**Kick-off: depot shunter**

A start-up that leases equipment to rail maintenance depots wants a cabless battery shunter, which hauls wagons and coaches through the sheds. Two depots are waiting and want units at work this year. Their own fitters will look after them. We plan 12 a year, at a selling price near €90,000.

**Work**
- Tow 350 t on level, dry track. Starting takes 20 kN; the coupling is proved at 24 kN.
- 25 m/min, 10 kW of drive, 72 V supply.
- 2.9 hours of pulling per charge; recharge within 12 hours from a 400 V, 16 A outlet.
- Work by radio or cable pendant. When pulling, it runs to set stops by itself.
- Stop with the full load within 3 m.
- If it fails, it must be possible to tow it away.

**Track and vehicles**
- Gauge 1,435 mm, wheels 1,353 mm back to back. Track twist up to 6 mm/m.
- Apart from the wheels, nothing within 25 mm of rail-head level.
- The depots' coupling rods have 40 mm pins and lie about 800 mm above the rail. They swing 15° each way and tilt 6°.
- Hard coupling jolts the battery at 3 g along the track.

**Limits**
- 4.3 m long over everything, for the shortest shed bay; 2.6 m wide, between platforms; 2.2 m high, under a walkway.
- 13 t at most, for the rails over the pits. It comes off a lorry by crane.
- Mostly indoors, with short runs across a wet yard.
- Battery ventilation to EN 62485-3.

**Maker**
A steel fabricator with a small machine shop. Its lathe swings 300 mm and takes 1 m between centres. Tooling money covers foundry patterns, but no press tools or large moulds.

The designer's answer:

## What 20 kN asks of the wheels

I count on a grip of 0.2 on dry rail, so 20 kN needs 10.2 t on driven wheels. With one driven axle the tractor would weigh about 20 t, and the limit is 13 t. Both axles are therefore driven, and I aim at 10.5 t: 10.5 x 9.81 x 0.2 = 20.6 kN.

The drawbar pulls 804 mm above the rail. On a wheelbase of 1.8 m that moves 20 x 0.804 / 1.8 = 8.9 kN from the nose axle to the rear one. The nose axle then slips at 8.5 kN, and equal torque would stop the tractor between 17 and 18 kN. So each axle has its own motor and controller, and the torque is shared by axle load.

## Weight that works

Two 5 kW motors draw about 165 A at 72 V. For 2.9 hours that is 480 Ah, so I take 36 lead-acid cells of 540 Ah. Lithium cells would be lighter, but I would have to replace their missing weight with ballast, and the price aim leaves no room for paying twice. The lead cells bring 1.3 t that the wheels need anyway.

The cells stand in one layer, in two trays side by side on the deck. A second layer would reach about 2,080 mm, and a roof with a 160 mm beacon over it breaks the 2.2 m limit. A tray beyond the end of the frame adds 1,115 mm to 3,855 and breaks the 4.3 m limit. Side by side, each tray also opens to its own side for service.

The remaining weight is sixteen flame-cut steel slabs of 238 kg, 3.8 t in all, stacked low in a bay at each end of the frame. Each has a square hole for a lifting toggle.

## Four wheels on twisted track

A twist of 6 mm/m is 10.8 mm over the wheelbase, and a rigid frame would lift a wheel. The frame therefore stands on two coil springs of 455 N/mm at each axlebox. The twist then takes about 3.4 kN from a wheel that carries 26 kN, or 13 %. A box has 15 mm of travel up and 20 down.

The boxes slide between plate horns on acetal liners, which run dry and can be replaced. Along the track a box has 1 mm of play each way.

## A drive that rides with its axle

The wheels are 500 mm on the tread. With 400 mm wheels, the 360 mm high reducer would hang only 20 mm above the rail.

At 1,500 rpm a reduction of 95 to 1 gives 15.8 rpm, or 24.8 m/min. At the axle, 32 N m x 95 x 0.92 = 2,800 N m, which is 11.2 kN of pull per axle. When starting, the loaded rear axle must give 11.5 kN, or 2,870 N m. That is just over its rating, but well within the 5,600 N m peak and the reducer's 6,000.

The reducer is bought and sits on the axle. A torque arm and a level link hold it to the frame through rubber bushes. The link's eye is 400 mm above the axle, so the peak torque would put 14 kN into it, and the drive's own weight about 1.5 kN more. That is just over the 15 kN of a bush. At a grip of 0.2 the wheels slip at little more than half that torque, but a better rail may hold them, so the controllers have to be limited to 5,400 N m at the axle: 5.4 / 0.4 + 1.5 = 15 kN.

## Wheels and axles on a small lathe

A whole axle is about 1.8 m long, and the lathe takes 1 m. I make it from two 895 mm shafts of 42CrMo4, keyed and shrunk into a C45 sleeve of 170 mm. Sending whole axles out would add cost and waiting time to the first units.

The wheels measure 556 mm over the flange, so they can't be turned here either. They are cast, and their treads are milled in circles. Each is pressed on and keyed. The key alone carries a wheel's half of the peak torque, 2,800 N m: 46.7 kN on a flank of 7 x 78 mm is 85 MPa.

## From frame to coupling

Two box girders stand over the wheels, which rise into openings in their soles. The outer web of each lies directly over horns and springs. Webs, caps and cross beams are laser-cut S235, mostly 16 mm; the horns are S355. Flat plate needs no tooling at this volume.

The drawbar turns on a 60 mm pin between two lugs, and a tongue behind the pin stops it at 20° each way. Its towing eye is an hourglass, 44 mm at the throat and 64 at the faces, in which a 40 mm pin tilts 11°.

The bracket is held by eight M24 on a 25 mm end beam. At 24 kN the beam sees 5.5 kN m at a row of bolts. Between the girders' feet and the deck, 475 mm of plate is left beside the four holes, which gives about 110 MPa.

## A body that lifts off

A moulded nose would need a mould that twelve a year can't pay for. The skin is 2.5 mm sheet, cut, bent or rolled, on a skeleton mostly of 40 mm square tube. The nose is rolled to two radii. Skirts and side panels are screwed on, because they are what gets dented.

The body is welded and painted on its own, then bolted to the deck with eight M8. Holes of 13 mm take up what welding leaves. Its wiring parts at one plug, and the aerial's lead at another.

Air enters the battery room by grilles and an opening in the front bay cover. The gas leaves through four roof vents, each with a 20 mm gap over a 124 mm collar: 4 x 78 = 310 cm2.

## Stopping, and being towed

At 25 m/min the train of 360 t holds 31 kJ. The spring-applied brakes can give 24 kN, so the rail's 20.6 kN sets the stop: 1.5 m, plus the reaction time.

A laser scanner looks through a slot in the nose and guards 4 m ahead. Magnets open two limit switches before the track ends. Four stop buttons, pendant and radio share one two-channel chain. Toward the flat end there is no scanner, so the tractor moves that way only while a key is held.

A lever behind a side hatch releases both brakes by cable for towing. It springs back when let go. For the tow, a 10 mm pin in a 30 mm thick guide beside the lever holds it, less than 1 mm short of its 28 mm pull, and the lever's switch keeps the stop chain open. A cord ties the pin to the towing vehicle, with half a metre of slack for curves. Pulled askew, the pin would jam in its guide, so the cord first runs through a fixed eye on the pin's axis, 75 mm beyond its head. After 15 mm of travel the lever is free. When not in use, the pin is parked under the lever, where a spring ball keeps it.

## Cables

Cables run under the deck on three bars and through slit rubber in the cross beams. The leads of each drive hang in a loop, because the drive moves with its axle. The electric ones end in plugs, which makes it easier to drop a wheelset.

## Order of building, and service

The frame is welded first. Then come wheelsets, ballast, drawbar bracket, trays and cells, cabinet, body, panels and skirts, and last the drawbar. For a cell change, the fitter opens the flap, takes off the cell links, unbolts the tray's outer bar and hold-downs, and slides the cells out. For craning, the long skirts come off and two 85 mm bars go through the girders.

## Check against the brief

- **20 kN for 350 t:** met by motors and gearing. The grip of 0.2 is to be tested; the margin is only 3 %. On wet rail, at 0.15, about 15 kN remain, and there are no sanders. That stays open for the wet yard: the buyer has to say what must be pulled across it, and if that takes more than 15 kN, sanders must be added.
- **24 kN proof:** to be tested; the end beam is at about 110 MPa.
- **25 m/min, 10 kW, 72 V:** power and voltage met; the speed is 24.8 m/min, 1 % short.
- **2.9 hours:** to be tested; it uses 89 % of the cells' rated charge. Lead traction cells are rated over five hours and give less in three, and usually only 80 % is drawn, which lasts 2.6 hours at most. Larger cells are needed, unless the current measured under load proves low enough.
- **Recharge in 12 hours:** to be tested; 480 Ah at 60 A is 8 hours plus the final phase.
- **Radio, pendant, set stops:** provided; self-running is nose first only.
- **Stop in 3 m:** to be tested; 1.5 m plus reaction by calculation.
- **Towing when dead:** provided for up to 25 m/min, but not shown until the brakes' release is proved. Whoever held the lever would walk beside it and could be crushed against a platform, so a pin holds it instead, on a cord to the towing vehicle that draws the pin and lets the brakes close if the two part. The towing vehicle has to brake for both. The lever's hatch has a slot for the cord, like the one for the pendant's on the other side, so that it can be shut: open, it reaches 1.5 m from the middle of the track, and the width limit allows 1.3 m. If the lever takes 200 N in the middle of its grip, it presses on the pin with 200 x 150 / 85 = 350 N, and friction holds the pin with about 240 N. Round the eye and the slot's edge, that takes about 550 N at the towing vehicle. The cord is one that breaks at 1 kN, before it bends the panel. The lever's force and the release are to be tested before the first unit goes out.
- **Gauge and wheel spacing:** met, 1,353 mm back to back.
- **Twist:** met by calculation, 13 % off a wheel.
- **Rail clearance:** met with new wheels. The worst case is one axle on its bump stops and the other fully dropped; the screws under the end skirt then pass 28 mm above the rail, so 3 mm of wear on the treads uses up the margin. By then, 3 mm of packing goes in while the wheelset is dropped: rings of 58 x 100 under the springs, and plates of 180 x 60 glued on top of the axleboxes. It takes as much from their travel down, which leaves 17 mm. Eight rings and four plates come with each tractor.
- **Coupling:** met, at 804 mm, 20° and 11°.
- **3 g on the battery:** to be tested; the sheet of a tray end reaches about 160 MPa, and its foot may see more, which has to be calculated before release.
- **Size:** met: 3,855 long, 2,278 wide over the stop buttons, 1,990 high.
- **13 t:** met, at an estimated 10.5 t. Craning by the girders is provided for.
- **Wet yard:** to be tested. The roof edge drips outside the panels, but the flaps have no seals. If water reaches cells or switchgear, the flaps' jambs must get them.
- **EN 62485-3:** to be tested; 310 cm2 against about 300 needed.
- **Units this year:** not shown; the suppliers' delivery times for castings, reducers and cells have to be asked for.
- **Price:** not costed; a priced parts list has to be set against the €90,000. Lead-acid cells, plain steel ballast, bought reducers and split axles serve it.

The towing cord and the packing for worn wheels come loose with the tractor and aren't in the model.

design.py (build123d, millimetres) builds the pieces and their assembly, and ends with product, the parts list, where each made piece names the folder of its shop programs. Its other words: bodies: what moves as one, the first standing still; joins: how the copies of a body hold; joints: a tree, each at 0 in the pose drawn; stops: copies that meet at the end of a range; loops: pins that close a linkage; couples: gears, screws, belts and cables; rolls: how it runs on the floor; springs: their two ends; cables: drawn only; order: each copy with the way it comes from, and how far; show: about six seconds of the product at work; along: threaded on before the wire is fixed; yearly: how many are made in a year; spec: the ratings, loads, sizes and flows of such a product; drives: what moves each axis; tools: tool points with their payload. Part 1 of 6:

FILE: design.py
"""Automatic rail car tractor: a cabless 72 V battery shunter for standard gauge.

x runs along the track with the flat end at 0 and the nose toward -x; z is up from the paving, on which the wheel flanges stand.
"""

import math

from build123d import *


def sin(degrees):
    return math.sin(math.radians(degrees))


def cos(degrees):
    return math.cos(math.radians(degrees))


def tan(degrees):
    return math.tan(math.radians(degrees))


UP = (Align.CENTER, Align.CENTER, Align.MIN)
DOWN = (Align.CENTER, Align.CENTER, Align.MAX)
CLEAR = {3: 3.4, 4: 4.5, 5: 5.5, 6: 6.6, 8: 9, 10: 11, 12: 13.5, 16: 17.5, 20: 22, 24: 26}  # ISO 273 clearance holes
PITCH = {3: 0.5, 4: 0.7, 5: 0.8, 6: 1, 8: 1.25, 10: 1.5, 12: 1.75, 16: 2, 20: 2.5, 24: 3}  # ISO 261 coarse threads

TOOLING_HOLE = 9  # holds a piece that no vise takes while it is bored

# ---------------------------------------------------------------- sizes of the skin
SKIN = 2.5  # sheet of the whole body
SEAM = 2  # gap between panels
HALF = 1100  # half the width
INSIDE = HALF - SKIN
HEM_Z, TUCK_Z, TUCK = 90, 170, 25  # the skirt's edge, turned in
SKIRT_BEND = 8  # the inside radius of the skirts' two creases; other sheet is bent at one thickness
GROOVE_LOW, GROOVE_Z, GROOVE_HIGH, GROOVE = 945, 985, 1030, 18  # the V along each side
CREASE_Z, LEAN = 1505, 17  # above it the sides lean in
PANEL_TOP, EAVE_Z = 1699, 1702
ROOF_HALF, ROOF_Z, CROWN_Z = 1050, 1758, 1830  # the roof's edge stands out over the panels' tops, and drips on their outside
ROOF_R = (ROOF_HALF**2 + (CROWN_Z - ROOF_Z) ** 2) / (2 * (CROWN_Z - ROOF_Z))
WALL_Z, WALL_TOP, GABLE_LEAN = 1038, 1700, 5  # the upper end wall and the gable over it
SKIRT_SEAM, FLAP_REAR, FLAP_FRONT, NOSE_SEAM = -789, -1160, -2200, -2570
NOSE_X, NOSE_RISE_Z = -3480, 400  # the nose is upright to this height
NOSE_R, NOSE_TURN, BROW_R, BROW_SLOPE = 2100, 29, 800, 26
END_SKIRT_X = -20
END_FLANGE, END_FLANGE_HALF, END_FOOT_HALF = 70, 900, 540  # the end skirt's returns over the deck and under the floor
NOTCH_HALF, NOTCH_Z, TRIM, TRIM_LOW, TRIM_T = 85, 695, 35, 25, 20  # the drawbar's opening and its frame
FLAP_X, FLAP_HALF = (FLAP_REAR + FLAP_FRONT) / 2, (FLAP_REAR - FLAP_FRONT) / 2
VENT, VENT_PITCH, VENT_Z, VENT_R = (255, 50), (410, 105), 1402, 20
HATCH_X, HATCH_HALF, HATCH_TOP = -622, 240, 1440
DOOR_HALF, DOOR_GAP = 512, 3  # half the opening
HINGE_D, HINGE_L, HINGE_PIN, HINGE_LIFT, HINGE_RING, HINGE_Z = 16, 100, 9, 36, 1.5, (1178, 1582)
HINGE_Y = DOOR_HALF - DOOR_GAP / 2
DOOR_OPEN = 110
PULL, PULL_CUT, PULL_Z, DOOR_PULL = (120, 34), (114, 30), 1098, (70, 1634)
PULL_DEEP, PULL_LIP, PULL_POCKET = 30, 7, 80  # four fingers hook behind the lip
LOCK_X, LOCK_HEAD = 40, 22  # the key lock at one end of each pull
LOCK_D, CAM, CAM_DEEP, LOCK_TURN = 18, (70, 18, 3), 43, 90  # its cam: reach, width, thickness, and how deep it lies
CAM_SLOT, CAM_SLOT_Y = (104, 8), HALF - CAM_DEEP - 3  # in sill and deck; a door's cam goes behind the header
CORD_SLOT, CORD_X, TOW_CORD_X, CORD_Z = 12, -130, 200, 1052  # the right hatch shuts over the pendant's cord, and the left one over the towing cord
LAMP_HOLE, LAMP_X, LAMP_Z = 104, (-197, -2454), 1385  # each lamp sits behind a plain hole in the skin
LENS_D, LENS_SUNK, LENS_SCREW_HEAD = 82, 9, 10  # its lens lies sunk in a black well, on one screw
LAMP_SCREWS = [(0, -76), (0, 76)]  # into two bosses on the skin's inner face
STOP_HOLE, STOP_Y, STOP_X, STOP_Z = 22.3, 952, -2875, 1385
BEACON_D, BEACON_X, BEACON_BASE, BEACON_H = 100, -2648, 55, 160
BEACON_SCREWS, BEACON_THREAD = [(-32, 0), (32, 0)], 16
AERIAL_X, AERIAL_H, AERIAL_D = -468, 90, 6
ROOF_SCREW_X, ROOF_SCREW_Y = (-232, -2243), 980  # a pair of screws near each corner of the roof
ROOF_PAD, ROOF_PAD_T = (60, 40), 15  # they go into a pad, which takes a lifting bracket and is welded to the cant rail
ROOF_VENT_X = [-870 - 520 * k for k in range(4)]  # on the crown, to let the charging gas out: 310 cm2, where EN 62485-3 asks for 300
ROOF_VENT_D, ROOF_VENT_BORE, ROOF_VENT_H, ROOF_VENT_COLLAR, ROOF_VENT_SCREWS = 190, 120, 30, 8, [(-75, 0), (75, 0)]
POST_X = (-22.5, -1127, -2298, NOSE_SEAM)  # screw lines of the upper panels, and the nose seam
PANEL_SCREW_Z, LEAN_SCREW = (1085, 1378), 87  # the third screw lies this far up the leaning part
SKIRT_SCREW_Z, SKIRT_PAIR = (215, 555, 885), 34
SKIRT_X, SKIRT_HALF = (SKIRT_SEAM + NOSE_SEAM) / 2, (SKIRT_SEAM - NOSE_SEAM) / 2  # the long skirt
SKIRT_THIRD = (2 * SKIRT_HALF - SKIRT_PAIR) / 3
RAIL_X = (-373, SKIRT_SEAM, *(SKIRT_X + (way * SKIRT_THIRD - SKIRT_PAIR) / 2 for way in (1, -1)), NOSE_SEAM)
CORNER_SCREW_X = -33
LOW, MID, HIGH = SKIRT_SCREW_Z
REAR_SKIRT_SCREWS = [(x, z) for x in (CORNER_SCREW_X, RAIL_X[0] + SKIRT_PAIR / 2) for z in (LOW, HIGH)] + [(SKIRT_SEAM + SKIRT_PAIR / 2, z) for z in SKIRT_SCREW_Z]
LONG_SKIRT_SCREWS = [(k * SKIRT_THIRD, z) for k in (-1.5, 1.5) for z in SKIRT_SCREW_Z] + [(k * SKIRT_THIRD, HIGH) for k in (-0.5, 0.5)]
WALL_SCREW = (580, 1071)
NOSE_SCREWS = [(NOSE_SEAM - SKIRT_PAIR / 2, z) for z in SKIRT_SCREW_Z]

# ---------------------------------------------------------------- sizes of the draw gear
PIN_X, DRAW_Z = 85, 832
BAR_T, BAR_R, BAR_REACH, BAR_TIP_R = 100, 75, 235, 55
TOW_EYE, TOW_MOUTH, TOW_THROAT, TOW_R = 44, 64, 16, 20  # an hourglass with a rounded throat, in which the 40 mm pin of a coupling rod tilts 11 deg each way
TONGUE_L, TONGUE_HALF, SWING = 120, 25, 20
LUG_T, LUG_R, LUG_LOW, LUG_HIGH = 20, 80, 780, 896  # the lugs' inner faces
LUG_TOOLING = [(-125, -35), (-125, 35)]  # behind the skirt
PIN_HEAD, PIN_HEAD_H, COLLAR_D, COLLAR_H = 120, 28, 85, 42
PIN_D, PIN_PLAY, CROSS_PIN = 60, 0.14, 10  # H9/d9
PIN_FLAT = 50  # from the axis to the flat behind the head, which keeps the pin from turning
BUSH_D, BUSH_FLANGE, BUSH_LIP = 72, 110, 2
BRACKET_X, BRACKET_T, BRACKET = -70, 30, (380, 340)  # face, thickness, width and height of the base plate
BRACKET_BOLTS = [(y, z) for y in (-145, 145) for z in (-120, -40, 40, 120)]
GUSSET, GUSSET_T, GUSSET_Y = (95, 55), 12, 66
CHEEK_T, CHEEK_L = 16, 62
CHEEK_Y = TONGUE_L * sin(SWING) + TONGUE_HALF * cos(SWING)

# ---------------------------------------------------------------- sizes of the running gear
TREAD_R, FLANGE_H, FLANGE_T, RIM, CONE = 250, 28, 32, 135, 20  # railway tread, coned 1 in 20
BACK_TO_BACK = 1353  # standard gauge, 1435
AXLE_Z = TREAD_R + FLANGE_H
WHEEL_Y = (BACK_TO_BACK + RIM) / 2
WHEEL_BORE, WHEEL_HUB_R, WHEEL_RIM_R, WHEEL_WEB = 120, 100, 200, (22, 62)  # the web's faces lie so far from the wheel's back
WHEEL_DRAFT, WHEEL_FILLET, RIM_CHAMFER = 10, 15, 4
CARRIER_PCD = 300  # four tooling holes in the web
FRAME_X, WHEELBASE = -1700, 1800
BEARING_D, BEARING_OD, BEARING_W = 100, 180, 46  # 22220
BOX_GAP, BOX_W, BOX_TOP, FLANK_X = 90, 90, 122, 138  # from the wheel's middle to its axlebox; the box's width, top and flanks
BOX_WALL, BOX_SEAT, SHOULDER_D = 12, (BOX_W - BEARING_W) / 2, 162  # the bearing lies in the plane of springs and horn, so that the box stands upright
GUIDE_X, GUIDE_END, GUIDE_RUN_OUT = 120, -60, 31.5  # the groove in each flank that slides on the horn: its floor, its end, and the radius at which it runs out
WING_X, WING_Z, WING_T = 315, -96, 40  # the wings on which the springs stand
BOX_BEVEL = 36  # its upper corners clear the horn's fillets
CAST_DRAFT, CAST_STOCK, RING_R, RING_H = 1.5, 4, 118, 10  # the raised rings round the bore are faced
BOX_TOOLING = [(-100, 100), (100, 100), (-170, -114), (170, -114)]
HORN_T, HORN_X, HORN_FOOT, HORN_R = 25, 215, -54, 20  # a leg takes 20 kN along the track at starting, and 13.5 kN across it from a flange
HORN_GUSSET, HORN_GUSSET_X = (35, 190), 190  # on both faces of each leg, up to the girder's sole
LINER_T, LINER_W, LINER_DEEP, LINER_FIT, LINER_LEAD = 8, 37, 45, 0.4, 4  # a channel over each leg's edge, which runs dry and takes the wear
LINER_PIN, LINER_PIN_L, LINER_PINS = 8, 40, [(28, 25), (28, 115)]  # from its sliding face and its foot
HORN_TAB, HORN_TAB_X = (60, 16), 150  # two tabs place each horn in the girder's sole
HORN_PLAY, SIDE_PLAY, BUMP, DROOP = 1, 1.5, 15, 20  # an axlebox's play each way along and across the track, and its travel up and down
COIL_X, COIL_D, COIL_WIRE, COIL_TURNS, COIL_L, COIL_FREE = 275, 100, 20, 7, 250, 275  # eight springs of 455 N/mm: 7 mm/m of twist takes 15 % off a wheel
SEAT_T, SEAT_SPIGOT, SEAT_PILOT, SEAT_BORE = 8, (56, 20), (40, 12), 28  # spigot in the spring, and pilot in the wing or sole
DROOP_ROD_L, DROOP_WASHER_T = 370, 4
COVER_R, COVER_T, COVER_PCD = RING_R, 14, 208
NIPPLE_R, NIPPLE_THREAD = 70, 10  # M10 x 1
SEAL_SEAT, SEAL_GAP, SEAL_W, SEAL_H = 115, 2, 10.5, 7  # a V-ring, whose lip follows the box's face by 1.5 each way, or 1.3 deg of tilt; the gap behind it holds the grease
COLLAR_SHAFT, REDUCER_BORE, SLEEVE_BORE, SLEEVE_D = 135, 120, 110, 170
SHAFT_START, SHAFT_END, PRESS = 20, 915, 0.09  # from the middle of the track; the interference of wheel and sleeve, H7/s6
CENTRE_HOLE = (6.3, 16, 13)  # in each end: drill, depth, mouth
REDUCER_Y, REDUCER_HUB = 335, 270
CLIP_T, CLIP_SLOT, CLIP_DEPTH = 3, 3.15, 1.75  # DIN 471
REDUCER_KEY, MOTOR_KEY, BRAKE_KEY = (32, 18, 200, 11), (10, 8, 70, 5), (8, 7, 25, 4)  # DIN 6885: width, height, length, depth in the shaft
WHEEL_KEY, SLEEVE_KEY, SLEEVE_KEY_Y = (32, 18, 110, 11), (28, 16, 140, 10), 110  # DIN 6885
KEY_PLAY = 0.4  # over a key's back
BEARING_Y = WHEEL_Y + BOX_GAP + BOX_SEAT  # where the bearing begins

# ---------------------------------------------------------------- sizes of the drives
STAGES = (5, 4.75, 4)  # from the axle to the motor
RATIO = math.prod(STAGES)
LAY_X, BEVEL_X, INPUT_X = -192, -318, -540  # the reducer's shafts and motor flange, from the axle
CASE_HALF, CASE_W, CASE_END, CASE_WALL = 180, 220, -450, 14
MOTOR_FLANGE, MOTOR_SPIGOT, MOTOR_PCD, MOTOR_FLANGE_T = 300, 230, 265, 14  # IEC 132 B5
MOTOR_D, MOTOR_L, MOTOR_SHAFT, MOTOR_BOX = 200, 260, 38, (110, 160)  # terminal box: how far back, how high
LEADS = (-45, -15, 15, 45)  # three phases and the Hall cable, side by side
BRAKE_D, BRAKE_L, BRAKE_PCD, BRAKE_BORE, BRAKE_FLANGE = 148, 63.9, 132, 25, 9
BRAKE_PIVOT_Z, BRAKE_ARM, BRAKE_SWING = 45, 165, 10  # the brake's release lever: its pivot, the arm of its cable, and its swing
EAR_Y, EAR_BACK, EAR_W = 60, 45, 40  # the encoder plate's ear, which holds that cable's sheath
SIGNAL_PLUG, BRAKE_SOCKET, ENCODER_SOCKET, MOTOR_PLUG_H = (16, 45), (-84, -35, 45), (-36, -16, 24), 60
ENCODER_PLATE_T, ENCODER_D, ENCODER_L, ENCODER_BORE = 5, 58, 36, 12
ENCODER_SCREWS, HUB_SCREW_Z = [(-36, 0), (36, 0)], ENCODER_L + 5
ARM_T, ARM_EYE, ARM_PCD, ARM_PILOT = 25, (-150, 400), 250, 190
ARM_BUSH, ARM_BUSH_L, BUSH_SLEEVE, EYE_R = 70, 70, 40, 57
ARM_Y = REDUCER_Y - (CASE_W + ARM_T) / 2
LINK_L, LINK_W, LINK_T, LINK_HOLE = 300, 70, 12, 24.25  # a level link from the torque arm to the frame lets the axle rise and fall
LINK_BOLT_L, LINK_THREAD = 150, 60  # ISO 4014

# ---------------------------------------------------------------- sizes of the frame
DECK_Z, DECK_T, DECK_HALF = 1035, 8, 1085
UNDER_DECK = DECK_Z - DECK_T
GIRDER_L, WEB_T = 3150, 16
WEB_Y = BOX_GAP + BOX_W / 2  # the outer web stands over horns and springs
SOLE_Z, SOLE_T, SOLE_W = AXLE_Z + WING_Z + COIL_L + 2 * SEAT_T, 20, 380  # the girder's bottom flange
CAP_T, CAP_W = 16, 320  # its top flange
WEB_LOW, WEB_HIGH = SOLE_Z + SOLE_T, UNDER_DECK - CAP_T
GIRDER_IN, GIRDER_OUT = WHEEL_Y - WEB_Y - WEB_T / 2, WHEEL_Y + WEB_Y + WEB_T / 2
WHEEL_WELL, DIAPHRAGM_X = (520, 160), 560
LIFT_HOLE, LIFT_X = 90, 640  # for two lifting bars of 85, behind the long skirts; they pass inside the torque arms
END_BEAM_T, BEAM_T, BAY_HALF, BAY_X = 25, 16, 550, 1130  # BAY_X: from the frame's middle to a bay beam
WINDOW, WINDOW_Z, WINDOW_LAP = (840, 110), 905, 20  # cable way in the cross beams
CABLE_RUN, CABLE_BAR_X, CABLE_SLIT = WINDOW_Z - 25, (-940, -1320, -2260), (0.6, 36)  # the cables lie on three bars; a slit at each hole in the rubber lets a lug or plug through
PACKING_D, PACKING_T = 21, 4  # DIN 7349 M8
FLOOR_Z, FLOOR_T, FLOOR_BACK, FLOOR_OUT = HEM_Z + SKIN + PACKING_T, 20, 15, 70  # the ballast floor, and how far it passes its beams
BAY_MID = (BAY_X + BEAM_T + GIRDER_L / 2) / 2
SLAB, SLAB_T, SLABS, TIE_Y, TIE_L = (410, 1080), 70, 8, 350, 630
BAY_COVER, BAY_COVER_T = (490, 1280), 8
BAY_SCREWS = [(x, y) for x in (-180, 180) for y in (-570, 570)]
SERVICE_HOLE, SERVICE_X = (1000, 800), 550
RAIL_T, RAIL_W, RAIL_Z, OUTRIGGER_T = 8, 60, (185, 935), 8
CORNER_RAIL_W = 115
SHIM_T, SHIM_W, SHIM_HOLE = 3, 54, 10  # the rails stand back from the skin, and are shimmed out to it
RAIL_Y = INSIDE - SHIM_T - RAIL_T / 2
END_TOP_SCREWS = [(-65, y) for y in (-800, -260, 260, 800)]
END_FOOT_SCREWS = [(-65, y) for y in (-400, 400)]

# ---------------------------------------------------------------- sizes of the skeleton
TUBE, TUBE_WALL, END_SILL_H = 40, 4, 60
SILL_W, SILL_T, SILL_FRONT = 100, 6, -3250
SILL_Z = DECK_Z + SILL_T
SILL_BOLTS, SILL_BOLT_Y, SILL_HOLE = (-240, -990, -2430, -3100), 1025, 13  # the wide holes take up what welding leaves
CANT, CANT_REAR = 50, -8
BOW_T, BOW_DEPTH, BOW_X, BOW_NOTCH = 6, 58, (-560, -1127, -1700, -2298), (80, 18)  # gas passes the notch at the crown
HARNESS_Y, BEACON_LANE, GROMMET_HOLE, GROMMET_BORE = 935, 120, 20, 15  # the body's wires run through the bows
RIVET_HOLE, RIVET_HEAD = 11, 14  # countersunk rivet nuts M8
NOSE_RIB_Y, NOSE_TIE_Z = 400, 100
JAMB_T, JAMB_W, RIB_T, RIB_DEPTH, RIB_GAP, RIB_Z = 10, 115, 10, 30, 5, 1065
BRACE, BRACE_WALL, FLAP_BRACE_Z = 30, 2, 1200
DOOR_FRAME, DOOR_FRAME_AT = 490, (260, 1365)  # a square of mitred tube behind each door
SHOULDER, SHOULDER_THREAD, PIVOT_BORE, PIVOT_L, EYE_PIN_L = 8, 6, 8.1, 16, 12  # ISO 7379
BOSS_D, BOSS_L = 20, RIB_GAP + RIB_T
FLAP_PIVOT, FLAP_CRANK, FLAP_SPRING = (1031, 1675), (30, 130), (485, 200)  # (y, z); inward and down to the spring's pin; its length and stroke
HATCH_PIVOT, HATCH_CRANK, HATCH_SPRING = (1084, 1418), (34, 55), (245, 80)
FLAP_OPEN, SPRING_SPARE = 90, 4  # the stroke that is left when a flap is on its stop
STAY_W, FLAP_STAY, HATCH_STAY = 26, (60, 265), (32, 235)  # the slotted quadrant of a rib: its width, and the radius and angle at which its screw stands
EYE_T = 10
GRILLE, GRILLE_T, SLIT, SLIT_PITCH, SLITS = (280, 74), SKIN, (10, 44), 14, 17  # one behind each vent
CHECK_R, CHECK_W, CHECK_T, CHECK_START, CHECK_PIN = 100, 56, 8, 18, 12  # the door's quadrant and the pin in its slot
CATCH_Y, CATCH_SCREWS = 160, [(-24, 0), (24, 0)]

# ---------------------------------------------------------------- sizes of the electrics
CELL, CELL_GRID, CELL_POST, CELL_POST_H = (158, 174, 470), (6, 3), 45, 30  # 2 V 540 Ah
CELL_GRIP, CAP_R, CAP_H = (90, 22, 10), 17, 14  # a recess in two faces of each cell, and the cap on each post
TRAY_T, TRAY_Y, TRAY_LIP, TRAY_FOOT = SILL_T, 670, 55, 80  # a box that holds its cells at 3 g; its floor is level with the sill
TRAY_BOLT_X, TRAY_BOLT_Y, LIP_BOLT = 65, (-240, -80, 80, 240), 37  # in the foot of each end, and how far out a bolt stands in a lip
TRAY_BAR_H, TRAY_BAR_X, TRAY_BAR_EAR = 440, (-400, 0, 400), 38  # the outer side, which ties the ends; with it and the hold-downs unbolted, the cells slide out through the flap
TRAY_WINDOW, TRAY_WINDOW_X, RIB_BOLT_X, RIB_BOLT_Z = (370, 240), 230, 24, (90, 260, 420)  # its two windows, and its bolts into the ends' ribs
PAD_T, PAD_SET = 10, 7  # the foam under each hold-down, free and squeezed
TRAY_L, TRAY_W = CELL_GRID[0] * (CELL[0] + 1) + 1, CELL_GRID[1] * (CELL[1] + 1) + 10
TRAY_H, TRAY_END_W, HOLD_DOWN_Y = TRAY_T + CELL[2] + PAD_SET, TRAY_W + TRAY_T, (CELL[1] + 1) / 2  # a hold-down lies over each joint between two rows
MOUNT_H, MOUNTS = 30, [(x, y) for x in (-165, -345) for y in (-432, 432)]
CABINET_X, CABINET_BACK, CABINET_HALF, CABINET_H, CABINET_T = -130, -380, 460, 600, 2
LIP_LOW, LIP_HIGH = 58, 38  # round its open front
CABINET_Z = DECK_Z + BAY_COVER_T + MOUNT_H
SHROUD, SHROUD_T, SHROUD_Z = (2 * (CABINET_HALF + CABINET_T), 560), 6, 1382  # the clear cover over the live bars
SHROUD_SCREWS = [(u, SHROUD_Z + v) for v in (-268, 268) for u in (-330, 0, 330)]
PLATE_T, PLATE, PLATE_Z = 10, (880, 490), 1383
PLATE_X = CABINET_BACK + CABINET_T + BOSS_L + PLATE_T
PLATE_SCREWS = [(u, PLATE_Z + v) for u in (-410, 410) for v in (-230, 230)]
ENTRY, ENTRY_X, GLAND_T = (110, 800), PLATE_X + 68, 6  # the cable entry in the cabinet's floor
BACK_ROW, FRONT_ROW = 30, 105  # how far in front of the plate the cables drop
BAR_H, BUSBAR_T, BUSBAR_W, PLUS_Z, MINUS_Z, LINK_Z = 70, 4, 25, 1385, 1345, 1290
CONTACTOR_U, FUSE_U = 100, 190
BAR_STUD, BAR_STUD_L, BAR_STUD_U = 6, 16, (60, 220)  # clinch studs for the leads that end on the bars; the link has one in its middle
UNITS = {  # on the mounting plate: middle (y, z), size, and screws about the middle
    "controller": ((REDUCER_Y, 1300), (170, 230, 50), [(u, v) for u in (-75, 75) for v in (-105, 105)]),
    "contactor": ((CONTACTOR_U, (PLUS_Z + LINK_Z) / 2), (90, 125, 58), [(-37, 0), (37, 0)]),
    "fuse": ((FUSE_U, 1240), (70, 130, 58), [(-28, 0), (28, 0)]),
    "control fuse": ((CONTACTOR_U, 1215), (70, 40, 45), [(-28, 0), (28, 0)]),
    "precharge": ((0, 1250), (70, 60, 45), [(-28, 0), (28, 0)]),
    "shunt": ((-CONTACTOR_U, 1295), (70, 130, 58), [(-28, 0), (28, 0)]),
    "converter": ((-330, 1535), (160, 98, 38), [(-73, 0), (73, 0)]),
    "logic": ((-165, 1535), (140, 100, 62), [(-63, 0), (63, 0)]),
    "safety": ((198, 1535), (140, 100, 90), [(-63, 0), (63, 0)]),
    "receiver": ((350, 1535), (150, 100, 55), [(-68, 0), (68, 0)]),
}
SINK, SINK_BASE, SINK_FINS, FAN = (150, 200), 8, (13, 2.5, 60), (120, 38)  # behind each controller, through the cabinet's back: 180 W raise it by 22 K
SINK_SCREWS = [(u, v) for u in (-68, 68) for v in (-80, 80)]
SINK_WINDOW, GASKET, GASKET_W, GASKET_T = (156, 206), (166, 220), 22, 20  # the foam is squeezed to the bosses' length
BOARD, BOARD_T, BOARD_AT, STANDOFF = (160, 100), 1.6, (40, 1535), 10
BOARD_SCREWS = [(u, v) for u in (-74, 0, 74) for v in (-44, 44)]
TERMINALS = {"supply": (-56, 42), "beacon": (14, 42), "lamps": (32, 42), "fans": (50, 42), "safety": (68, 5), "logic": (-46, -42), "rear brake": (-14, -42), "front brake": (14, -42), "contactor": (36, -42), "precharge": (56, -42)}
PLUG_AT, PLUG_CUT, PLUG_SCREWS = (-250, 40), (36, 86), [(0, -55), (0, 55)]  # the body's plug on the cabinet's top
GLAND_D, GLAND_PITCH, FAN_GLAND, AERIAL_GLAND = 12, 1.5, (-310, BOARD_AT[0] + TERMINALS["fans"][0]), (-275, UNITS["receiver"][0][0])  # beside it
SERVICE, SERVICE_T, SERVICE_Y, SERVICE_FOOT = (380, 360), 4, 900, 50  # the panel behind each hatch
SERVICE_BOLTS = (-150, -105, 105, 150)
EARTH_AT, DECK_EARTH = (110, 165), (-400, -940)  # the mains' earth: a boss on the left panel and a tapped hole in the deck, their faces left bare
SWITCH_AT, INLET_AT, SOCKET_HOLE, SOCKET_SCREWS = (-130, 230), (130, 230), 56, [(-38, 0), (38, 0)]
BACK_BOX, BACK_BOX_WALL, BACK_BOX_DROP, STUD_X = (104, 150, 100), 3, 20, 18  # shuts in the terminals of isolator and inlet
BACK_BOX_SCREWS = [(u, v - BACK_BOX_DROP) for u in (-44, 44) for v in (-67, 67)]
RELEASE_AT, RELEASE_SCREWS, RELEASE_BASE, RELEASE_PIVOT = (0, 70), [(0, -30), (0, 90)], 12, 28  # the lever that frees both brakes for as long as it is held, on the left panel
RELEASE_L, RELEASE_ARM, RELEASE_SWING, RELEASE_LEAD = 200, 60, 28, (0, 30)
RELEASE_CABLES = [(-14, RELEASE_ARM), (14, RELEASE_ARM)]
MODE_AT, RESET_AT, SWITCH_DEEP = (-130, 110), (130, 110), 45  # key switch and reset button on the right panel
SHELF, SHELF_T, SHELF_Z = (185, 330, 80), 5, 135  # on the rear bay beam: reach, width and back; it holds the track sensors clear of the steel floor
SHELF_BOLTS, SHELF_ADJUST = [(-60, 50), (60, 50)], 10  # its slots set their height
SENSOR_H, SENSOR_X, READER_Y, LIMIT_Y = 50, -140, -120, (0, 120)  # their faces pass 57 over tags and magnets that are set level with the rail head
READER, LIMIT_SWITCH, SENSOR_SCREWS, SENSOR_THREAD, SENSOR_PLUG_X = (80, 80), (80, 64), [(0, -25), (0, 25)], 14, 25
SCAN_Z, SCAN_SLOT, SCANNER_LANE = 220, (760, 50), 246  # the scanner on the front beam looks through a slot in the nose, 192 above the rail head
SCANNER, SCANNER_HEAD, SCANNER_SCREWS = (112, 60, 118), (90, 50), [(-66, -72), (66, -72)]  # base and optics, and its screws about the scan plane
CHARGER, CHARGER_BASE, CHARGER_AT = (360, 240, 190), 6, (-900, -500)
CHARGER_SCREWS = [(x, y) for x in (-168, 168) for y in (-70, 70)]
HOLDER, HOLDER_Z, HOLDER_T = (170, 50, 70), 50, 2  # the pocket for pendant and remote


# ================================================================ shared shapes
def side_y(z):
    """Half the width at a height above the groove."""
    return HALF - max(z - CREASE_Z, 0) * tan(LEAN)


def inside_y(z):
    return min(INSIDE, HALF - (z - CREASE_Z) * tan(LEAN) - SKIN / cos(LEAN))


def roof_z(y, under=0):
    return CROWN_Z - ROOF_R + math.sqrt((ROOF_R - under) ** 2 - y**2)


NOSE_TOP = roof_z(side_y(ROOF_Z))  # where the leaning side runs into the roof
NOSE_CENTRE = Vector(NOSE_X + NOSE_R, NOSE_RISE_Z)
BROW_CENTRE = NOSE_CENTRE + Vector(-cos(NOSE_TURN), sin(NOSE_TURN)) * (NOSE_R - BROW_R)
BROW_END = BROW_CENTRE + Vector(-sin(BROW_SLOPE), cos(BROW_SLOPE)) * BROW_R
KNEE_Z = CREASE_Z - SKIN * tan(LEAN / 2)  # the crease on the inner face
LEANING = Plane(origin=(0, -HALF, CREASE_Z), x_dir=(1, 0, 0), z_dir=(0, -cos(LEAN), sin(LEAN)))  # outer face of the near side's upper part


def nose_x(z):
    """The nose's outline at a height above the crease."""
    if z > BROW_END.Y:
        return BROW_END.X + (z - BROW_END.Y) / tan(BROW_SLOPE)
    return BROW_CENTRE.X - math.sqrt(BROW_R**2 - (z - BROW_CENTRE.Y) ** 2)


def nose_line(inset, low, beyond):
    """The nose's outline in (x, z), so far inside the skin, from a height to a length past the brow."""
    with BuildLine() as line:
        Line((NOSE_X + inset, low), (NOSE_X + inset, NOSE_RISE_Z))
        CenterArc(NOSE_CENTRE, NOSE_R - inset, 180, -NOSE_TURN)
        brow = CenterArc(BROW_CENTRE, BROW_R - inset, 180 - NOSE_TURN, NOSE_TURN + BROW_SLOPE - 90)
        PolarLine(brow @ 1, beyond, BROW_SLOPE)
    return line.wire()


def nose_band(outer, inner, low, beyond):
    a, b = nose_line(outer, low, beyond), nose_line(inner, low, beyond)
    with BuildSketch() as band:
        with BuildLine():
            add([a, b])
            for pick in (0, -1):
                Line(a.vertices().sort_by(Axis.Y)[pick], b.vertices().sort_by(Axis.Y)[pick])
        make_face()
    return band.sketch


def bent(corners, t=SKIN, side=Side.RIGHT, radius=None):
    """Section of a bent sheet from the corners of its outer face; the inside radius is one thickness, unless given."""
    with BuildSketch() as section:
        with BuildLine():
            FilletPolyline(*corners, radius=(radius or t) + t)
            offset(amount=t, side=side)
        make_face()
    return section.sketch


def plate(t, outline, holes=(), windows=()):
    """A flat piece from z = 0 to t. holes: (diameter, places); windows: (size, corner radius, places)."""
    with BuildPart() as piece:
        with BuildSketch():
            Rectangle(*outline) if len(outline) == 2 else Polygon(*outline, align=None)
            for d, places in holes:
                with Locations(*places):
                    Circle(d / 2, mode=Mode.SUBTRACT)
            for size, r, places in windows:
                with Locations(*places):
                    RectangleRounded(*size, r, mode=Mode.SUBTRACT)
        extrude(amount=t)
    return piece.part


def both_sides(half):
    """A symmetric outline from its right half, which is given from the bottom up."""
    return [*half, *((-u, v) for u, v in reversed(half))]


def tube(length, w=TUBE, h=TUBE, wall=TUBE_WALL, start=0, end=0, holes=()):
    """Hollow section along z, with mitres that rise toward +x. holes, each through one wall: (diameter, face, distance along z, offset across)."""
    with BuildPart() as piece:
        with BuildSketch(Plane.XY.offset(-w)):
            RectangleRounded(w, h, 1.5 * wall)
            RectangleRounded(w - 2 * wall, h - 2 * wall, 0.5 * wall, mode=Mode.SUBTRACT)
        extrude(amount=length + 2 * w)
        split(bisect_by=Plane((0, 0, 0), z_dir=(-sin(start), 0, cos(start))), keep=Keep.TOP)
        split(bisect_by=Plane((0, 0, length), z_dir=(-sin(end), 0, cos(end))), keep=Keep.BOTTOM)
        for d, (nx, ny), z, across in holes:
            with Locations(Plane((nx * w / 2 + abs(ny) * across, ny * h / 2 + abs(nx) * across, z), z_dir=(nx, ny, 0))):
                CounterSinkHole(d / 2, RIVET_HEAD / 2, wall + 1, 90) if d == RIVET_HOLE else Hole(d / 2, wall + 1)
    return piece.part


def mirrored(left):
    with BuildPart() as piece:
        add(left)
        mirror(about=Plane.XZ, mode=Mode.REPLACE)
    return piece.part


# ================================================================ the skin, drawn about the body's origin; left is the side toward -y
SKIRT_SECTION = [(TUCK - HALF, HEM_Z), (-HALF, TUCK_Z), (-HALF, GROOVE_LOW), (GROOVE - HALF, GROOVE_Z - SEAM / 2)]
PANEL_SECTION = [(GROOVE - HALF, GROOVE_Z + SEAM / 2), (-HALF, GROOVE_HIGH), (-HALF, CREASE_Z), (-side_y(PANEL_TOP), PANEL_TOP)]
SIDE = Plane.XZ.offset(HALF)


def skirt(front, rear, screws):
    with BuildPart() as piece:
        extrude(Plane.YZ.offset(front) * bent(SKIRT_SECTION, radius=SKIRT_BEND), amount=rear - front, dir=(1, 0, 0))
        with BuildSketch(SIDE):
            with Locations(*screws):
                Circle(CLEAR[8] / 2)
        extrude(amount=-SKIN, mode=Mode.SUBTRACT)
    return piece.part


def make_rear_skirt_left():
    return skirt(SKIRT_SEAM + SEAM / 2, 0, REAR_SKIRT_SCREWS)


def make_long_skirt():
    return skirt(SEAM / 2, 2 * SKIRT_HALF - SEAM / 2, [(SKIRT_HALF + x, z) for x, z in LONG_SKIRT_SCREWS])


def make_rear_skirt_right():
    return mirrored(make_rear_skirt_left())


def side_panel(front, rear, posts, lamp):
    with BuildPart() as piece:
        extrude(Plane.YZ.offset(front) * bent(PANEL_SECTION), amount=rear - front, dir=(1, 0, 0))
        with BuildSketch(SIDE):
            with Locations(*[(x, z) for x in posts for z in PANEL_SCREW_Z]):
                Circle(CLEAR[8] / 2)
            with Locations((lamp, LAMP_Z)):
                Circle(LAMP_HOLE / 2)
        extrude(amount=-SKIN, mode=Mode.SUBTRACT)
        with BuildSketch(LEANING):
            with Locations(*[(x, LEAN_SCREW) for x in posts]):
                Circle(CLEAR[8] / 2)
        extrude(amount=-SKIN, mode=Mode.SUBTRACT)
    return piece.part


def make_rear_panel_left():
    with BuildPart() as piece:
        add(side_panel(FLAP_REAR, 0, POST_X[:2], LAMP_X[0]))
        with Locations((HATCH_X, -HALF, HATCH_TOP)):
            Box(2 * HATCH_HALF, 4 * GROOVE, HATCH_TOP, align=DOWN, mode=Mode.SUBTRACT)
    return piece.part


def make_front_panel_left():
    return side_panel(NOSE_SEAM + SEAM / 2, FLAP_FRONT, POST_X[2:3], LAMP_X[1])


def make_rear_panel_right():
    return mirrored(make_rear_panel_left())


def make_front_panel_right():
    return mirrored(make_front_panel_left())


def make_battery_flap():
    with BuildPart() as piece:
        extrude(Plane.YZ * bent(PANEL_SECTION), amount=FLAP_HALF - SEAM, both=True)
        with BuildSketch(SIDE):
            with Locations((0, VENT_Z)):
                with GridLocations(*VENT_PITCH, 2, 2):
                    RectangleRounded(*VENT, VENT_R)
            with Locations((0, PULL_Z)):
                RectangleRounded(*PULL_CUT, 2)
        extrude(amount=-SKIN, mode=Mode.SUBTRACT)
    return piece.part


def hatch_skin():
    with BuildPart() as piece:
        extrude(Plane.YZ * bent([*PANEL_SECTION[:2], (-HALF, HATCH_TOP - DOOR_GAP)]), amount=HATCH_HALF - SEAM, both=True)
        with BuildSketch(SIDE):
            with Locations((0, PULL_Z)):
                RectangleRounded(*PULL_CUT, 2)
        extrude(amount=-SKIN, mode=Mode.SUBTRACT)
    return piece.part


def slotted_hatch(cord_x):
    with BuildPart() as piece:
        add(hatch_skin())
        with BuildSketch(SIDE):
            SlotCenterPoint((cord_x, GROOVE_Z), (cord_x, CORD_Z), CORD_SLOT)
        extrude(amount=-2 * GROOVE, mode=Mode.SUBTRACT)
    return piece.part


def make_hatch():
    return slotted_hatch(TOW_CORD_X)


def make_pendant_hatch():
    return slotted_hatch(CORD_X)


def make_vent_grille():
    with BuildPart() as piece:
        with BuildSketch():
            Rectangle(*GRILLE)
            with GridLocations(SLIT_PITCH, 0, SLITS, 1):
                Rectangle(*SLIT, mode=Mode.SUBTRACT)
        extrude(amount=GRILLE_T)
    return piece.part


def make_nose_side_left():
    top = (NOSE_TOP - CREASE_Z) / cos(LEAN)
    with BuildPart() as piece:
        section = bent([(-HALF, HEM_Z), (-HALF, CREASE_Z), (-side_y(NOSE_TOP), NOSE_TOP)])
        extrude(Plane.YZ.offset(NOSE_X) * section, amount=NOSE_SEAM - SEAM / 2 - NOSE_X, dir=(1, 0, 0))
        with BuildSketch(SIDE):
            add(nose_band(-500, 0, HEM_Z, 10))
            split(bisect_by=Plane.XZ.offset(-CREASE_Z))
            with Locations((STOP_X, STOP_Z)):
                Circle(STOP_HOLE / 2)
            with Locations(*NOSE_SCREWS):
                Circle(CLEAR[8] / 2)
        extrude(amount=-2 * SKIN, mode=Mode.SUBTRACT)
        with BuildSketch(LEANING):
            with BuildLine():
                edge = Spline(*[(nose_x(CREASE_Z + top * k / 12 * cos(LEAN)), top * k / 12) for k in range(13)])
                Polyline(edge @ 1, ((edge @ 1).X, top + 10), (NOSE_X - 10, top + 10), (NOSE_X - 10, 0), edge @ 0)
            make_face()
        extrude(amount=2 * SKIN, both=True, mode=Mode.SUBTRACT)
    return piece.part


def make_nose_side_right():
    return mirrored(make_nose_side_left())


def make_nose_skin():  # its face is plain but for the scanner's slot
    brow = Plane(origin=(BROW_END.X, 0, BROW_END.Y), x_dir=(cos(BROW_SLOPE), 0, sin(BROW_SLOPE)), z_dir=(-sin(BROW_SLOPE), 0, cos(BROW_SLOPE)))
    shoulder = Plane(origin=(nose_x(CREASE_Z), 0, CREASE_Z), x_dir=(cos(40), 0, sin(40)), z_dir=(-sin(40), 0, cos(40)))
    with BuildPart() as piece:
        extrude(Plane.XZ * nose_band(0, SKIN, HEM_Z, 200), amount=INSIDE, both=True)
        with BuildSketch(Plane.YZ.offset(NOSE_X)):
            with Locations((0, SCAN_Z)):
                RectangleRounded(*SCAN_SLOT, VENT_R)
        extrude(amount=SKIN, mode=Mode.SUBTRACT)
        with BuildSketch(shoulder):  # it narrows between the leaning sides
            with BuildLine():
                heights = [CREASE_Z - 1 + (CROWN_Z - CREASE_Z) * k / 12 for k in range(13)]
                places = [shoulder.to_local_coords(Vector(nose_x(z), inside_y(z + 1) - 0.1, z)) for z in heights]
                edge = Spline(*[(p.X, p.Y) for p in places])
                Polyline(edge @ 1, ((edge @ 1).X + 50, (edge @ 1).Y), ((edge @ 1).X + 50, HALF), (0, HALF), edge @ 0)
            make_face()
            mirror(about=Plane.XZ)
        extrude(amount=150, both=True, mode=Mode.SUBTRACT)
        with BuildSketch(brow):  # and ends on the crown of the roof, with a gap for the weld
            with BuildLine():
                edge = Spline(*[((roof_z(y) - BROW_END.Y) / sin(BROW_SLOPE) - 1.3, y) for y in range(-HALF, HALF + 1, 100)])
                Polyline(edge @ 1, (300, HALF), (300, -HALF), edge @ 0)
            make_face()
        extrude(amount=2 * SKIN, both=True, mode=Mode.SUBTRACT)
    return piece.part


def roof_band(half, outer, inner):
    """A band under the roof's arc, in (y, z), with ends square to it."""
    turn = math.degrees(math.asin(half / ROOF_R))
    with BuildSketch() as band:
        with BuildLine():
            a = CenterArc((0, CROWN_Z - ROOF_R), ROOF_R - outer, 90 - turn, 2 * turn)
            b = CenterArc((0, CROWN_Z - ROOF_R), ROOF_R - inner, 90 - turn, 2 * turn)
            Line(a @ 0, b @ 0)
            Line(a @ 1, b @ 1)
        make_face()
    return band.sketch


NOSE_EAVE = Vector(0, side_y(NOSE_TOP) - SKIN * cos(LEAN), NOSE_TOP - SKIN * sin(LEAN) - CROWN_Z + ROOF_R).normalized()  # from the roof's centre to the nose side's inner edge


def make_nose_roof():
    with BuildPart() as piece:
        extrude(Plane.YZ.offset(NOSE_SEAM) * roof_band(ROOF_R * NOSE_EAVE.Y, 0, SKIN), amount=300, dir=(-1, 0, 0))
        with BuildSketch(Plane.XY.offset(CROWN_Z)):
            with BuildLine():
                edge = Spline(*[(BROW_END.X + (roof_z(y) - BROW_END.Y) / tan(BROW_SLOPE), y) for y in range(-HALF, HALF + 1, 100)])
                Polyline(edge @ 1, (NOSE_X, HALF), (NOSE_X, -HALF), edge @ 0)
            make_face()
            with Locations((BEACON_X, 0)):
                Circle(6)  # for the beacon's cable
                with Locations(*BEACON_SCREWS):
                    Circle(CLEAR[5] / 2)
        extrude(amount=-100, mode=Mode.SUBTRACT)
    return piece.part


GABLE = Plane(origin=(0.2, 0, WALL_TOP + SKIN * sin(GABLE_LEAN)), x_dir=(0, 1, 0), z_dir=(cos(GABLE_LEAN), 0, sin(GABLE_LEAN)))  # its outer face


def roof_outline(under):
    with BuildSketch() as outline:
        with Locations((0, CROWN_Z - ROOF_R)):
            Circle(ROOF_R - under)
        with Locations((0, WALL_TOP - under)):
            Rectangle(2 * (ROOF_HALF - under), 200, align=(Align.CENTER, Align.MIN), mode=Mode.INTERSECT)
        fillet(outline.vertices().group_by(Axis.Y)[-1], 2 * SKIN - under)
    return outline.sketch


ROOF_PADS = [Plane((x, y, roof_z(y)), x_dir=(1, 0, 0), z_dir=(0, y, roof_z(y) - CROWN_Z + ROOF_R)).location for x in ROOF_SCREW_X for y in (-ROOF_SCREW_Y, ROOF_SCREW_Y)]
ROOF_SCREWS = [(-SKIRT_PAIR / 2, 0), (SKIRT_PAIR / 2, 0)]


def make_roof():
    with BuildPart() as piece:
        with BuildSketch(Plane.YZ):
            add(roof_outline(0))
            add(roof_outline(SKIN), mode=Mode.SUBTRACT)
        extrude(amount=NOSE_SEAM)
        split(bisect_by=GABLE.offset(-SKIN), keep=Keep.BOTTOM)
        with BuildSketch(Plane.XY.offset(CROWN_Z)):
            with Locations(*[(x, 0) for x in ROOF_VENT_X]):
                Circle(ROOF_VENT_BORE / 2)
                with Locations(*ROOF_VENT_SCREWS):
                    Circle(CLEAR[5] / 2)
            with Locations((AERIAL_X, 0)):
                Circle(CLEAR[GLAND_D] / 2)
        extrude(amount=-2 * SKIN, mode=Mode.SUBTRACT)
        with Locations(*ROOF_PADS):
            with Locations(*ROOF_SCREWS):
                Hole(CLEAR[8] / 2, 2 * SKIN)
    return piece.part


def make_roof_pad():
    return plate(ROOF_PAD_T, ROOF_PAD, [(8, ROOF_SCREWS)])


def make_gable():
    edge, crown = [(z - GABLE.origin.Z) / cos(GABLE_LEAN) for z in (ROOF_Z, CROWN_Z)]
    with BuildPart() as piece:
        with BuildSketch() as flat:
            with BuildLine():
                Polyline((-ROOF_HALF, edge), (-ROOF_HALF, 0), (ROOF_HALF, 0), (ROOF_HALF, edge))
                ThreePointArc((ROOF_HALF, edge), (0, crown), (-ROOF_HALF, edge))
            make_face()
            fillet(flat.vertices().group_by(Axis.Y)[-1], 2 * SKIN)
        extrude(amount=SKIN)
    return piece.part


def make_end_panel():
    outline = [(DOOR_HALF, WALL_Z), (INSIDE, WALL_Z), (INSIDE, KNEE_Z), (inside_y(WALL_TOP), WALL_TOP), (DOOR_HALF, WALL_TOP)]
    return plate(SKIN, outline, [(STOP_HOLE, [(STOP_Y, STOP_Z)]), (CLEAR[8], [WALL_SCREW])])


def make_door():
    inner, outer, top = DOOR_GAP / 2, DOOR_HALF - DOOR_GAP, WALL_TOP - DOOR_GAP
    return plate(SKIN, [(inner, WALL_Z), (outer, WALL_Z), (outer, top), (inner, top)], windows=[(PULL_CUT, 2, [DOOR_PULL])])


def make_end_skirt():
    back, top, edge = END_SKIRT_X - END_FLANGE, DECK_Z + SKIN, INSIDE - 1
    outline = [(END_FOOT_HALF, HEM_Z), (END_FOOT_HALF, HEM_Z + 2.5 * SKIN), (edge - TUCK + 1, HEM_Z + 2.5 * SKIN), (edge, TUCK_Z), (edge, GROOVE_LOW), (edge - GROOVE, GROOVE_Z), (edge, GROOVE_HIGH), (END_FLANGE_HALF, GROOVE_HIGH), (END_FLANGE_HALF, top)]
    with BuildPart() as piece:
        extrude(Plane.XZ * bent([(back, HEM_Z), (END_SKIRT_X, HEM_Z), (END_SKIRT_X, top), (back, top)], side=Side.LEFT), amount=HALF, both=True)
        with BuildSketch(Plane.YZ):
            Polygon(*both_sides(outline), align=None)
        extrude(amount=back, mode=Mode.INTERSECT)
        with Locations((0, 0, NOTCH_Z)):
            Box(-4 * back, 2 * NOTCH_HALF, top, align=UP, mode=Mode.SUBTRACT)
        for z, screws in ((DECK_Z, END_TOP_SCREWS), (HEM_Z, END_FOOT_SCREWS)):
            with Locations(*[(x, y, z) for x, y in screws]):
                Cylinder(CLEAR[8] / 2, SKIN, align=UP, mode=Mode.SUBTRACT)
    return piece.part

def make_notch_frame():
    outer, low = NOTCH_HALF + TRIM, NOTCH_Z - TRIM_LOW
    half = [(outer, low), (outer, GROOVE_HIGH), (NOTCH_HALF, GROOVE_HIGH), (NOTCH_HALF, NOTCH_Z)]
    return plate(TRIM_T, both_sides(half))


# ================================================================ the skeleton
POST_Y = INSIDE - TUBE / 2
POST_TOP = KNEE_Z - TUBE / 2 * tan(LEAN / 2)
LEAN_POST_L = (EAVE_Z - POST_TOP) / cos(LEAN)
CANT_Y = ROOF_HALF - SKIN - CANT / 2
HEADER_Z = WALL_TOP - TUBE / 2
HEADER_HALF = inside_y(HEADER_Z) - TUBE / cos(LEAN)
END_SILL_HALF, END_SILL_TOP = INSIDE - TUBE, SILL_Z + END_SILL_H
CHECK_Y = HINGE_Y - CHECK_R * cos(CHECK_START)
CHECK_X = HINGE_D / 2 - CHECK_R * sin(CHECK_START)


def make_sill():
    half, middle = (-SKIN - SILL_FRONT) / 2, INSIDE - SILL_W / 2
    bolts, slots = [[(x - SILL_FRONT - half, y - middle) for x in places] for places, y in ((SILL_BOLTS, SILL_BOLT_Y), ((FLAP_X, HATCH_X), CAM_SLOT_Y))]
    return plate(SILL_T, (2 * half, SILL_W), [(SILL_HOLE, bolts)], [(CAM_SLOT, 2, slots)])


def make_post():
    return tube(POST_TOP - SILL_Z, end=LEAN / 2, holes=[(RIVET_HOLE, (1, 0), z - SILL_Z, 0) for z in PANEL_SCREW_Z])


def make_lean_post():
    return tube(LEAN_POST_L, start=-LEAN / 2, end=-LEAN, holes=[(RIVET_HOLE, (1, 0), LEAN_SCREW - (TUBE / 2 + SKIN) * tan(LEAN / 2), 0)])


def make_cant_rail():
    return tube(CANT_REAR - NOSE_SEAM - BOW_T, CANT, CANT)


def make_end_sill():
    nuts = [(RIVET_HOLE, (0, 1), END_SILL_HALF + way * WALL_SCREW[0], 0) for way in (-1, 1)]
    pins = [(CHECK_PIN + 0.2, (face, 0), END_SILL_HALF + way * CHECK_Y, CHECK_X - POST_X[0]) for way in (-1, 1) for face in (-1, 1)]
    return tube(2 * END_SILL_HALF, w=END_SILL_H, holes=nuts + pins)


def make_header():
    return tube(2 * HEADER_HALF, start=LEAN, end=-LEAN, holes=[(4, (-1, 0), HEADER_HALF + way * CATCH_Y + u, 0) for way in (-1, 1) for u, _ in CATCH_SCREWS])


def make_door_post():
    return tube(HEADER_Z - TUBE / 2 - END_SILL_TOP)


def make_nose_tie():
    return tube(2 * INSIDE)


HARNESS_HOLES = [(y, roof_z(y, SKIN + BOW_DEPTH / 2)) for y in (-HARNESS_Y, BEACON_LANE, HARNESS_Y)]


def make_roof_bow():
    with BuildPart() as piece:
        with BuildSketch():
            add(roof_band(ROOF_HALF, SKIN, SKIN + BOW_DEPTH))
            Rectangle(2 * CANT_Y - CANT, 4 * CROWN_Z, mode=Mode.INTERSECT)
            with Locations(*HARNESS_HOLES):
                Circle(GROMMET_HOLE / 2, mode=Mode.SUBTRACT)
            with Locations((0, CROWN_Z - SKIN)):
                RectangleRounded(BOW_NOTCH[0], 2 * BOW_NOTCH[1], 8, mode=Mode.SUBTRACT)
        extrude(amount=BOW_T)
    return piece.part


def make_front_bow():
    """It reaches out to the roof's edges, and so shuts the cant rails and the corners beside the nose."""
    with BuildPart() as piece:
        with BuildSketch():
            add(roof_outline(SKIN))
            with Locations((0, CROWN_Z - ROOF_R)):
                Circle(ROOF_R - SKIN - BOW_DEPTH, mode=Mode.SUBTRACT)
            Rectangle(2 * HALF, 2 * EAVE_Z, mode=Mode.SUBTRACT)
            with Locations(*HARNESS_HOLES):
                Circle(GROMMET_HOLE / 2, mode=Mode.SUBTRACT)
            with Locations((0, CROWN_Z - SKIN)):
                RectangleRounded(BOW_NOTCH[0], 2 * BOW_NOTCH[1], 8, mode=Mode.SUBTRACT)
        extrude(amount=BOW_T)
    return piece.part


def make_nose_rib():
    with BuildPart() as piece:
        with BuildSketch():
            add(nose_band(SKIN, SKIN + BOW_DEPTH, NOSE_TIE_Z + TUBE, 150))
        extrude(amount=BOW_T)
    return piece.part


def spring_pins(pivot, crank, spring):
    """(y, z) of a gas spring's pins on the flap and on the jamb: it stands upright when shut, and is nearly out when the flap is open."""
    upper = Vector(*pivot) - Vector(*crank)
    opened = Vector(*pivot) - Vector(*crank).rotate(Axis.Z, FLAP_OPEN)
    return (upper.X, upper.Y), (upper.X, opened.Y - math.sqrt((spring[0] - SPRING_SPARE) ** 2 - (opened.X - upper.X) ** 2))


def on_stay(pivot, stay, turn=0):
    r, angle = stay
    return pivot[0] + r * cos(angle + turn), pivot[1] + r * sin(angle + turn)


FLAP_PINS, HATCH_PINS = spring_pins(FLAP_PIVOT, FLAP_CRANK, FLAP_SPRING), spring_pins(HATCH_PIVOT, HATCH_CRANK, HATCH_SPRING)


def make_flap_jamb():
    back = INSIDE - JAMB_W
    outline = [(back, SILL_Z), (INSIDE - 0.5, SILL_Z), (INSIDE - 0.5, KNEE_Z), (inside_y(EAVE_Z) - 0.5, EAVE_Z), (back, EAVE_Z)]
    return plate(JAMB_T, outline, [(SHOULDER_THREAD, [FLAP_PIVOT, on_stay(FLAP_PIVOT, FLAP_STAY)]), (CLEAR[6], [FLAP_PINS[1]])])


def make_hatch_jamb():
    back, top = INSIDE - SILL_W, HATCH_TOP + 10
    outline = [(back, SILL_Z), (INSIDE - 0.5, SILL_Z), (INSIDE - 0.5, top), (INSIDE - SILL_W / 2, top)]
    return plate(JAMB_T, outline, [(SHOULDER_THREAD, [HATCH_PIVOT, on_stay(HATCH_PIVOT, HATCH_STAY)]), (CLEAR[6], [HATCH_PINS[1]])])


def flap_rib(edge, pivot, pin, stay):
    """A rib that follows a flap's inner face: pivot and slotted quadrant at its head, and a finger for the gas spring."""
    (r, angle), finger, play = stay, 12, 0.6
    with BuildPart() as piece:
        with BuildSketch():
            Polygon(*[(y - RIB_DEPTH, z) for y, z in reversed(edge)], *edge, align=None)
            Polygon(pivot, *[on_stay(pivot, stay, turn) for turn in range(-FLAP_OPEN, 30, 15)], align=None)
            SlotArc(CenterArc(pivot, r, angle, -FLAP_OPEN), STAY_W)
            with Locations(pin):
                Circle(finger)
                Rectangle(inside_y(pin[1]) - pin[0] - RIB_DEPTH / 2, 2 * finger, align=(Align.MIN, Align.CENTER))
                Circle(SHOULDER_THREAD / 2, mode=Mode.SUBTRACT)
            SlotArc(CenterArc(pivot, r, angle + math.degrees(play / 2 / r), -FLAP_OPEN), SHOULDER + play, mode=Mode.SUBTRACT)
            with Locations(pivot):
                Circle(PIVOT_BORE / 2, mode=Mode.SUBTRACT)
        extrude(amount=RIB_T)
    return piece.part


def make_flap_rib():
    top = FLAP_PIVOT[1] + 13
    return flap_rib([(INSIDE, RIB_Z), (INSIDE, KNEE_Z), (inside_y(top), top)], FLAP_PIVOT, FLAP_PINS[0], FLAP_STAY)


def make_hatch_rib():
    return flap_rib([(INSIDE, RIB_Z), (INSIDE, HATCH_PIVOT[1] + 13)], HATCH_PIVOT, HATCH_PINS[0], HATCH_STAY)


def make_flap_brace():
    return tube(2 * (FLAP_HALF - BOSS_L), BRACE, BRACE, BRACE_WALL)


def make_door_brace():
    return tube(DOOR_FRAME - BRACE, BRACE, BRACE, BRACE_WALL, 45, -45)


def make_door_check():
    """A quadrant about the hinge; x points into the body and y along the shut door."""
    play = 0.6
    with BuildPart() as piece:
        with BuildSketch():
            SlotArc(CenterArc((0, 0), CHECK_R, 90, -CHECK_START - DOOR_OPEN), CHECK_W)
            SlotArc(CenterArc((0, 0), CHECK_R, 90 - CHECK_START + math.degrees(play / 2 / CHECK_R), -DOOR_OPEN), CHECK_PIN + play, mode=Mode.SUBTRACT)
            split(bisect_by=Plane.YZ.offset(HINGE_D / 2 + SKIN))
        extrude(amount=CHECK_T)
    return piece.part


CHECK_Z = DOOR_FRAME_AT[1] - DOOR_FRAME / 2 - CHECK_T
CHECK_PIN_L = CHECK_Z + CHECK_T - 2 - SILL_Z


def make_check_pin():
    """It stands through both walls of the end sill."""
    with BuildPart() as piece:
        Cylinder(CHECK_PIN / 2, CHECK_PIN_L, align=UP)
    return piece.part
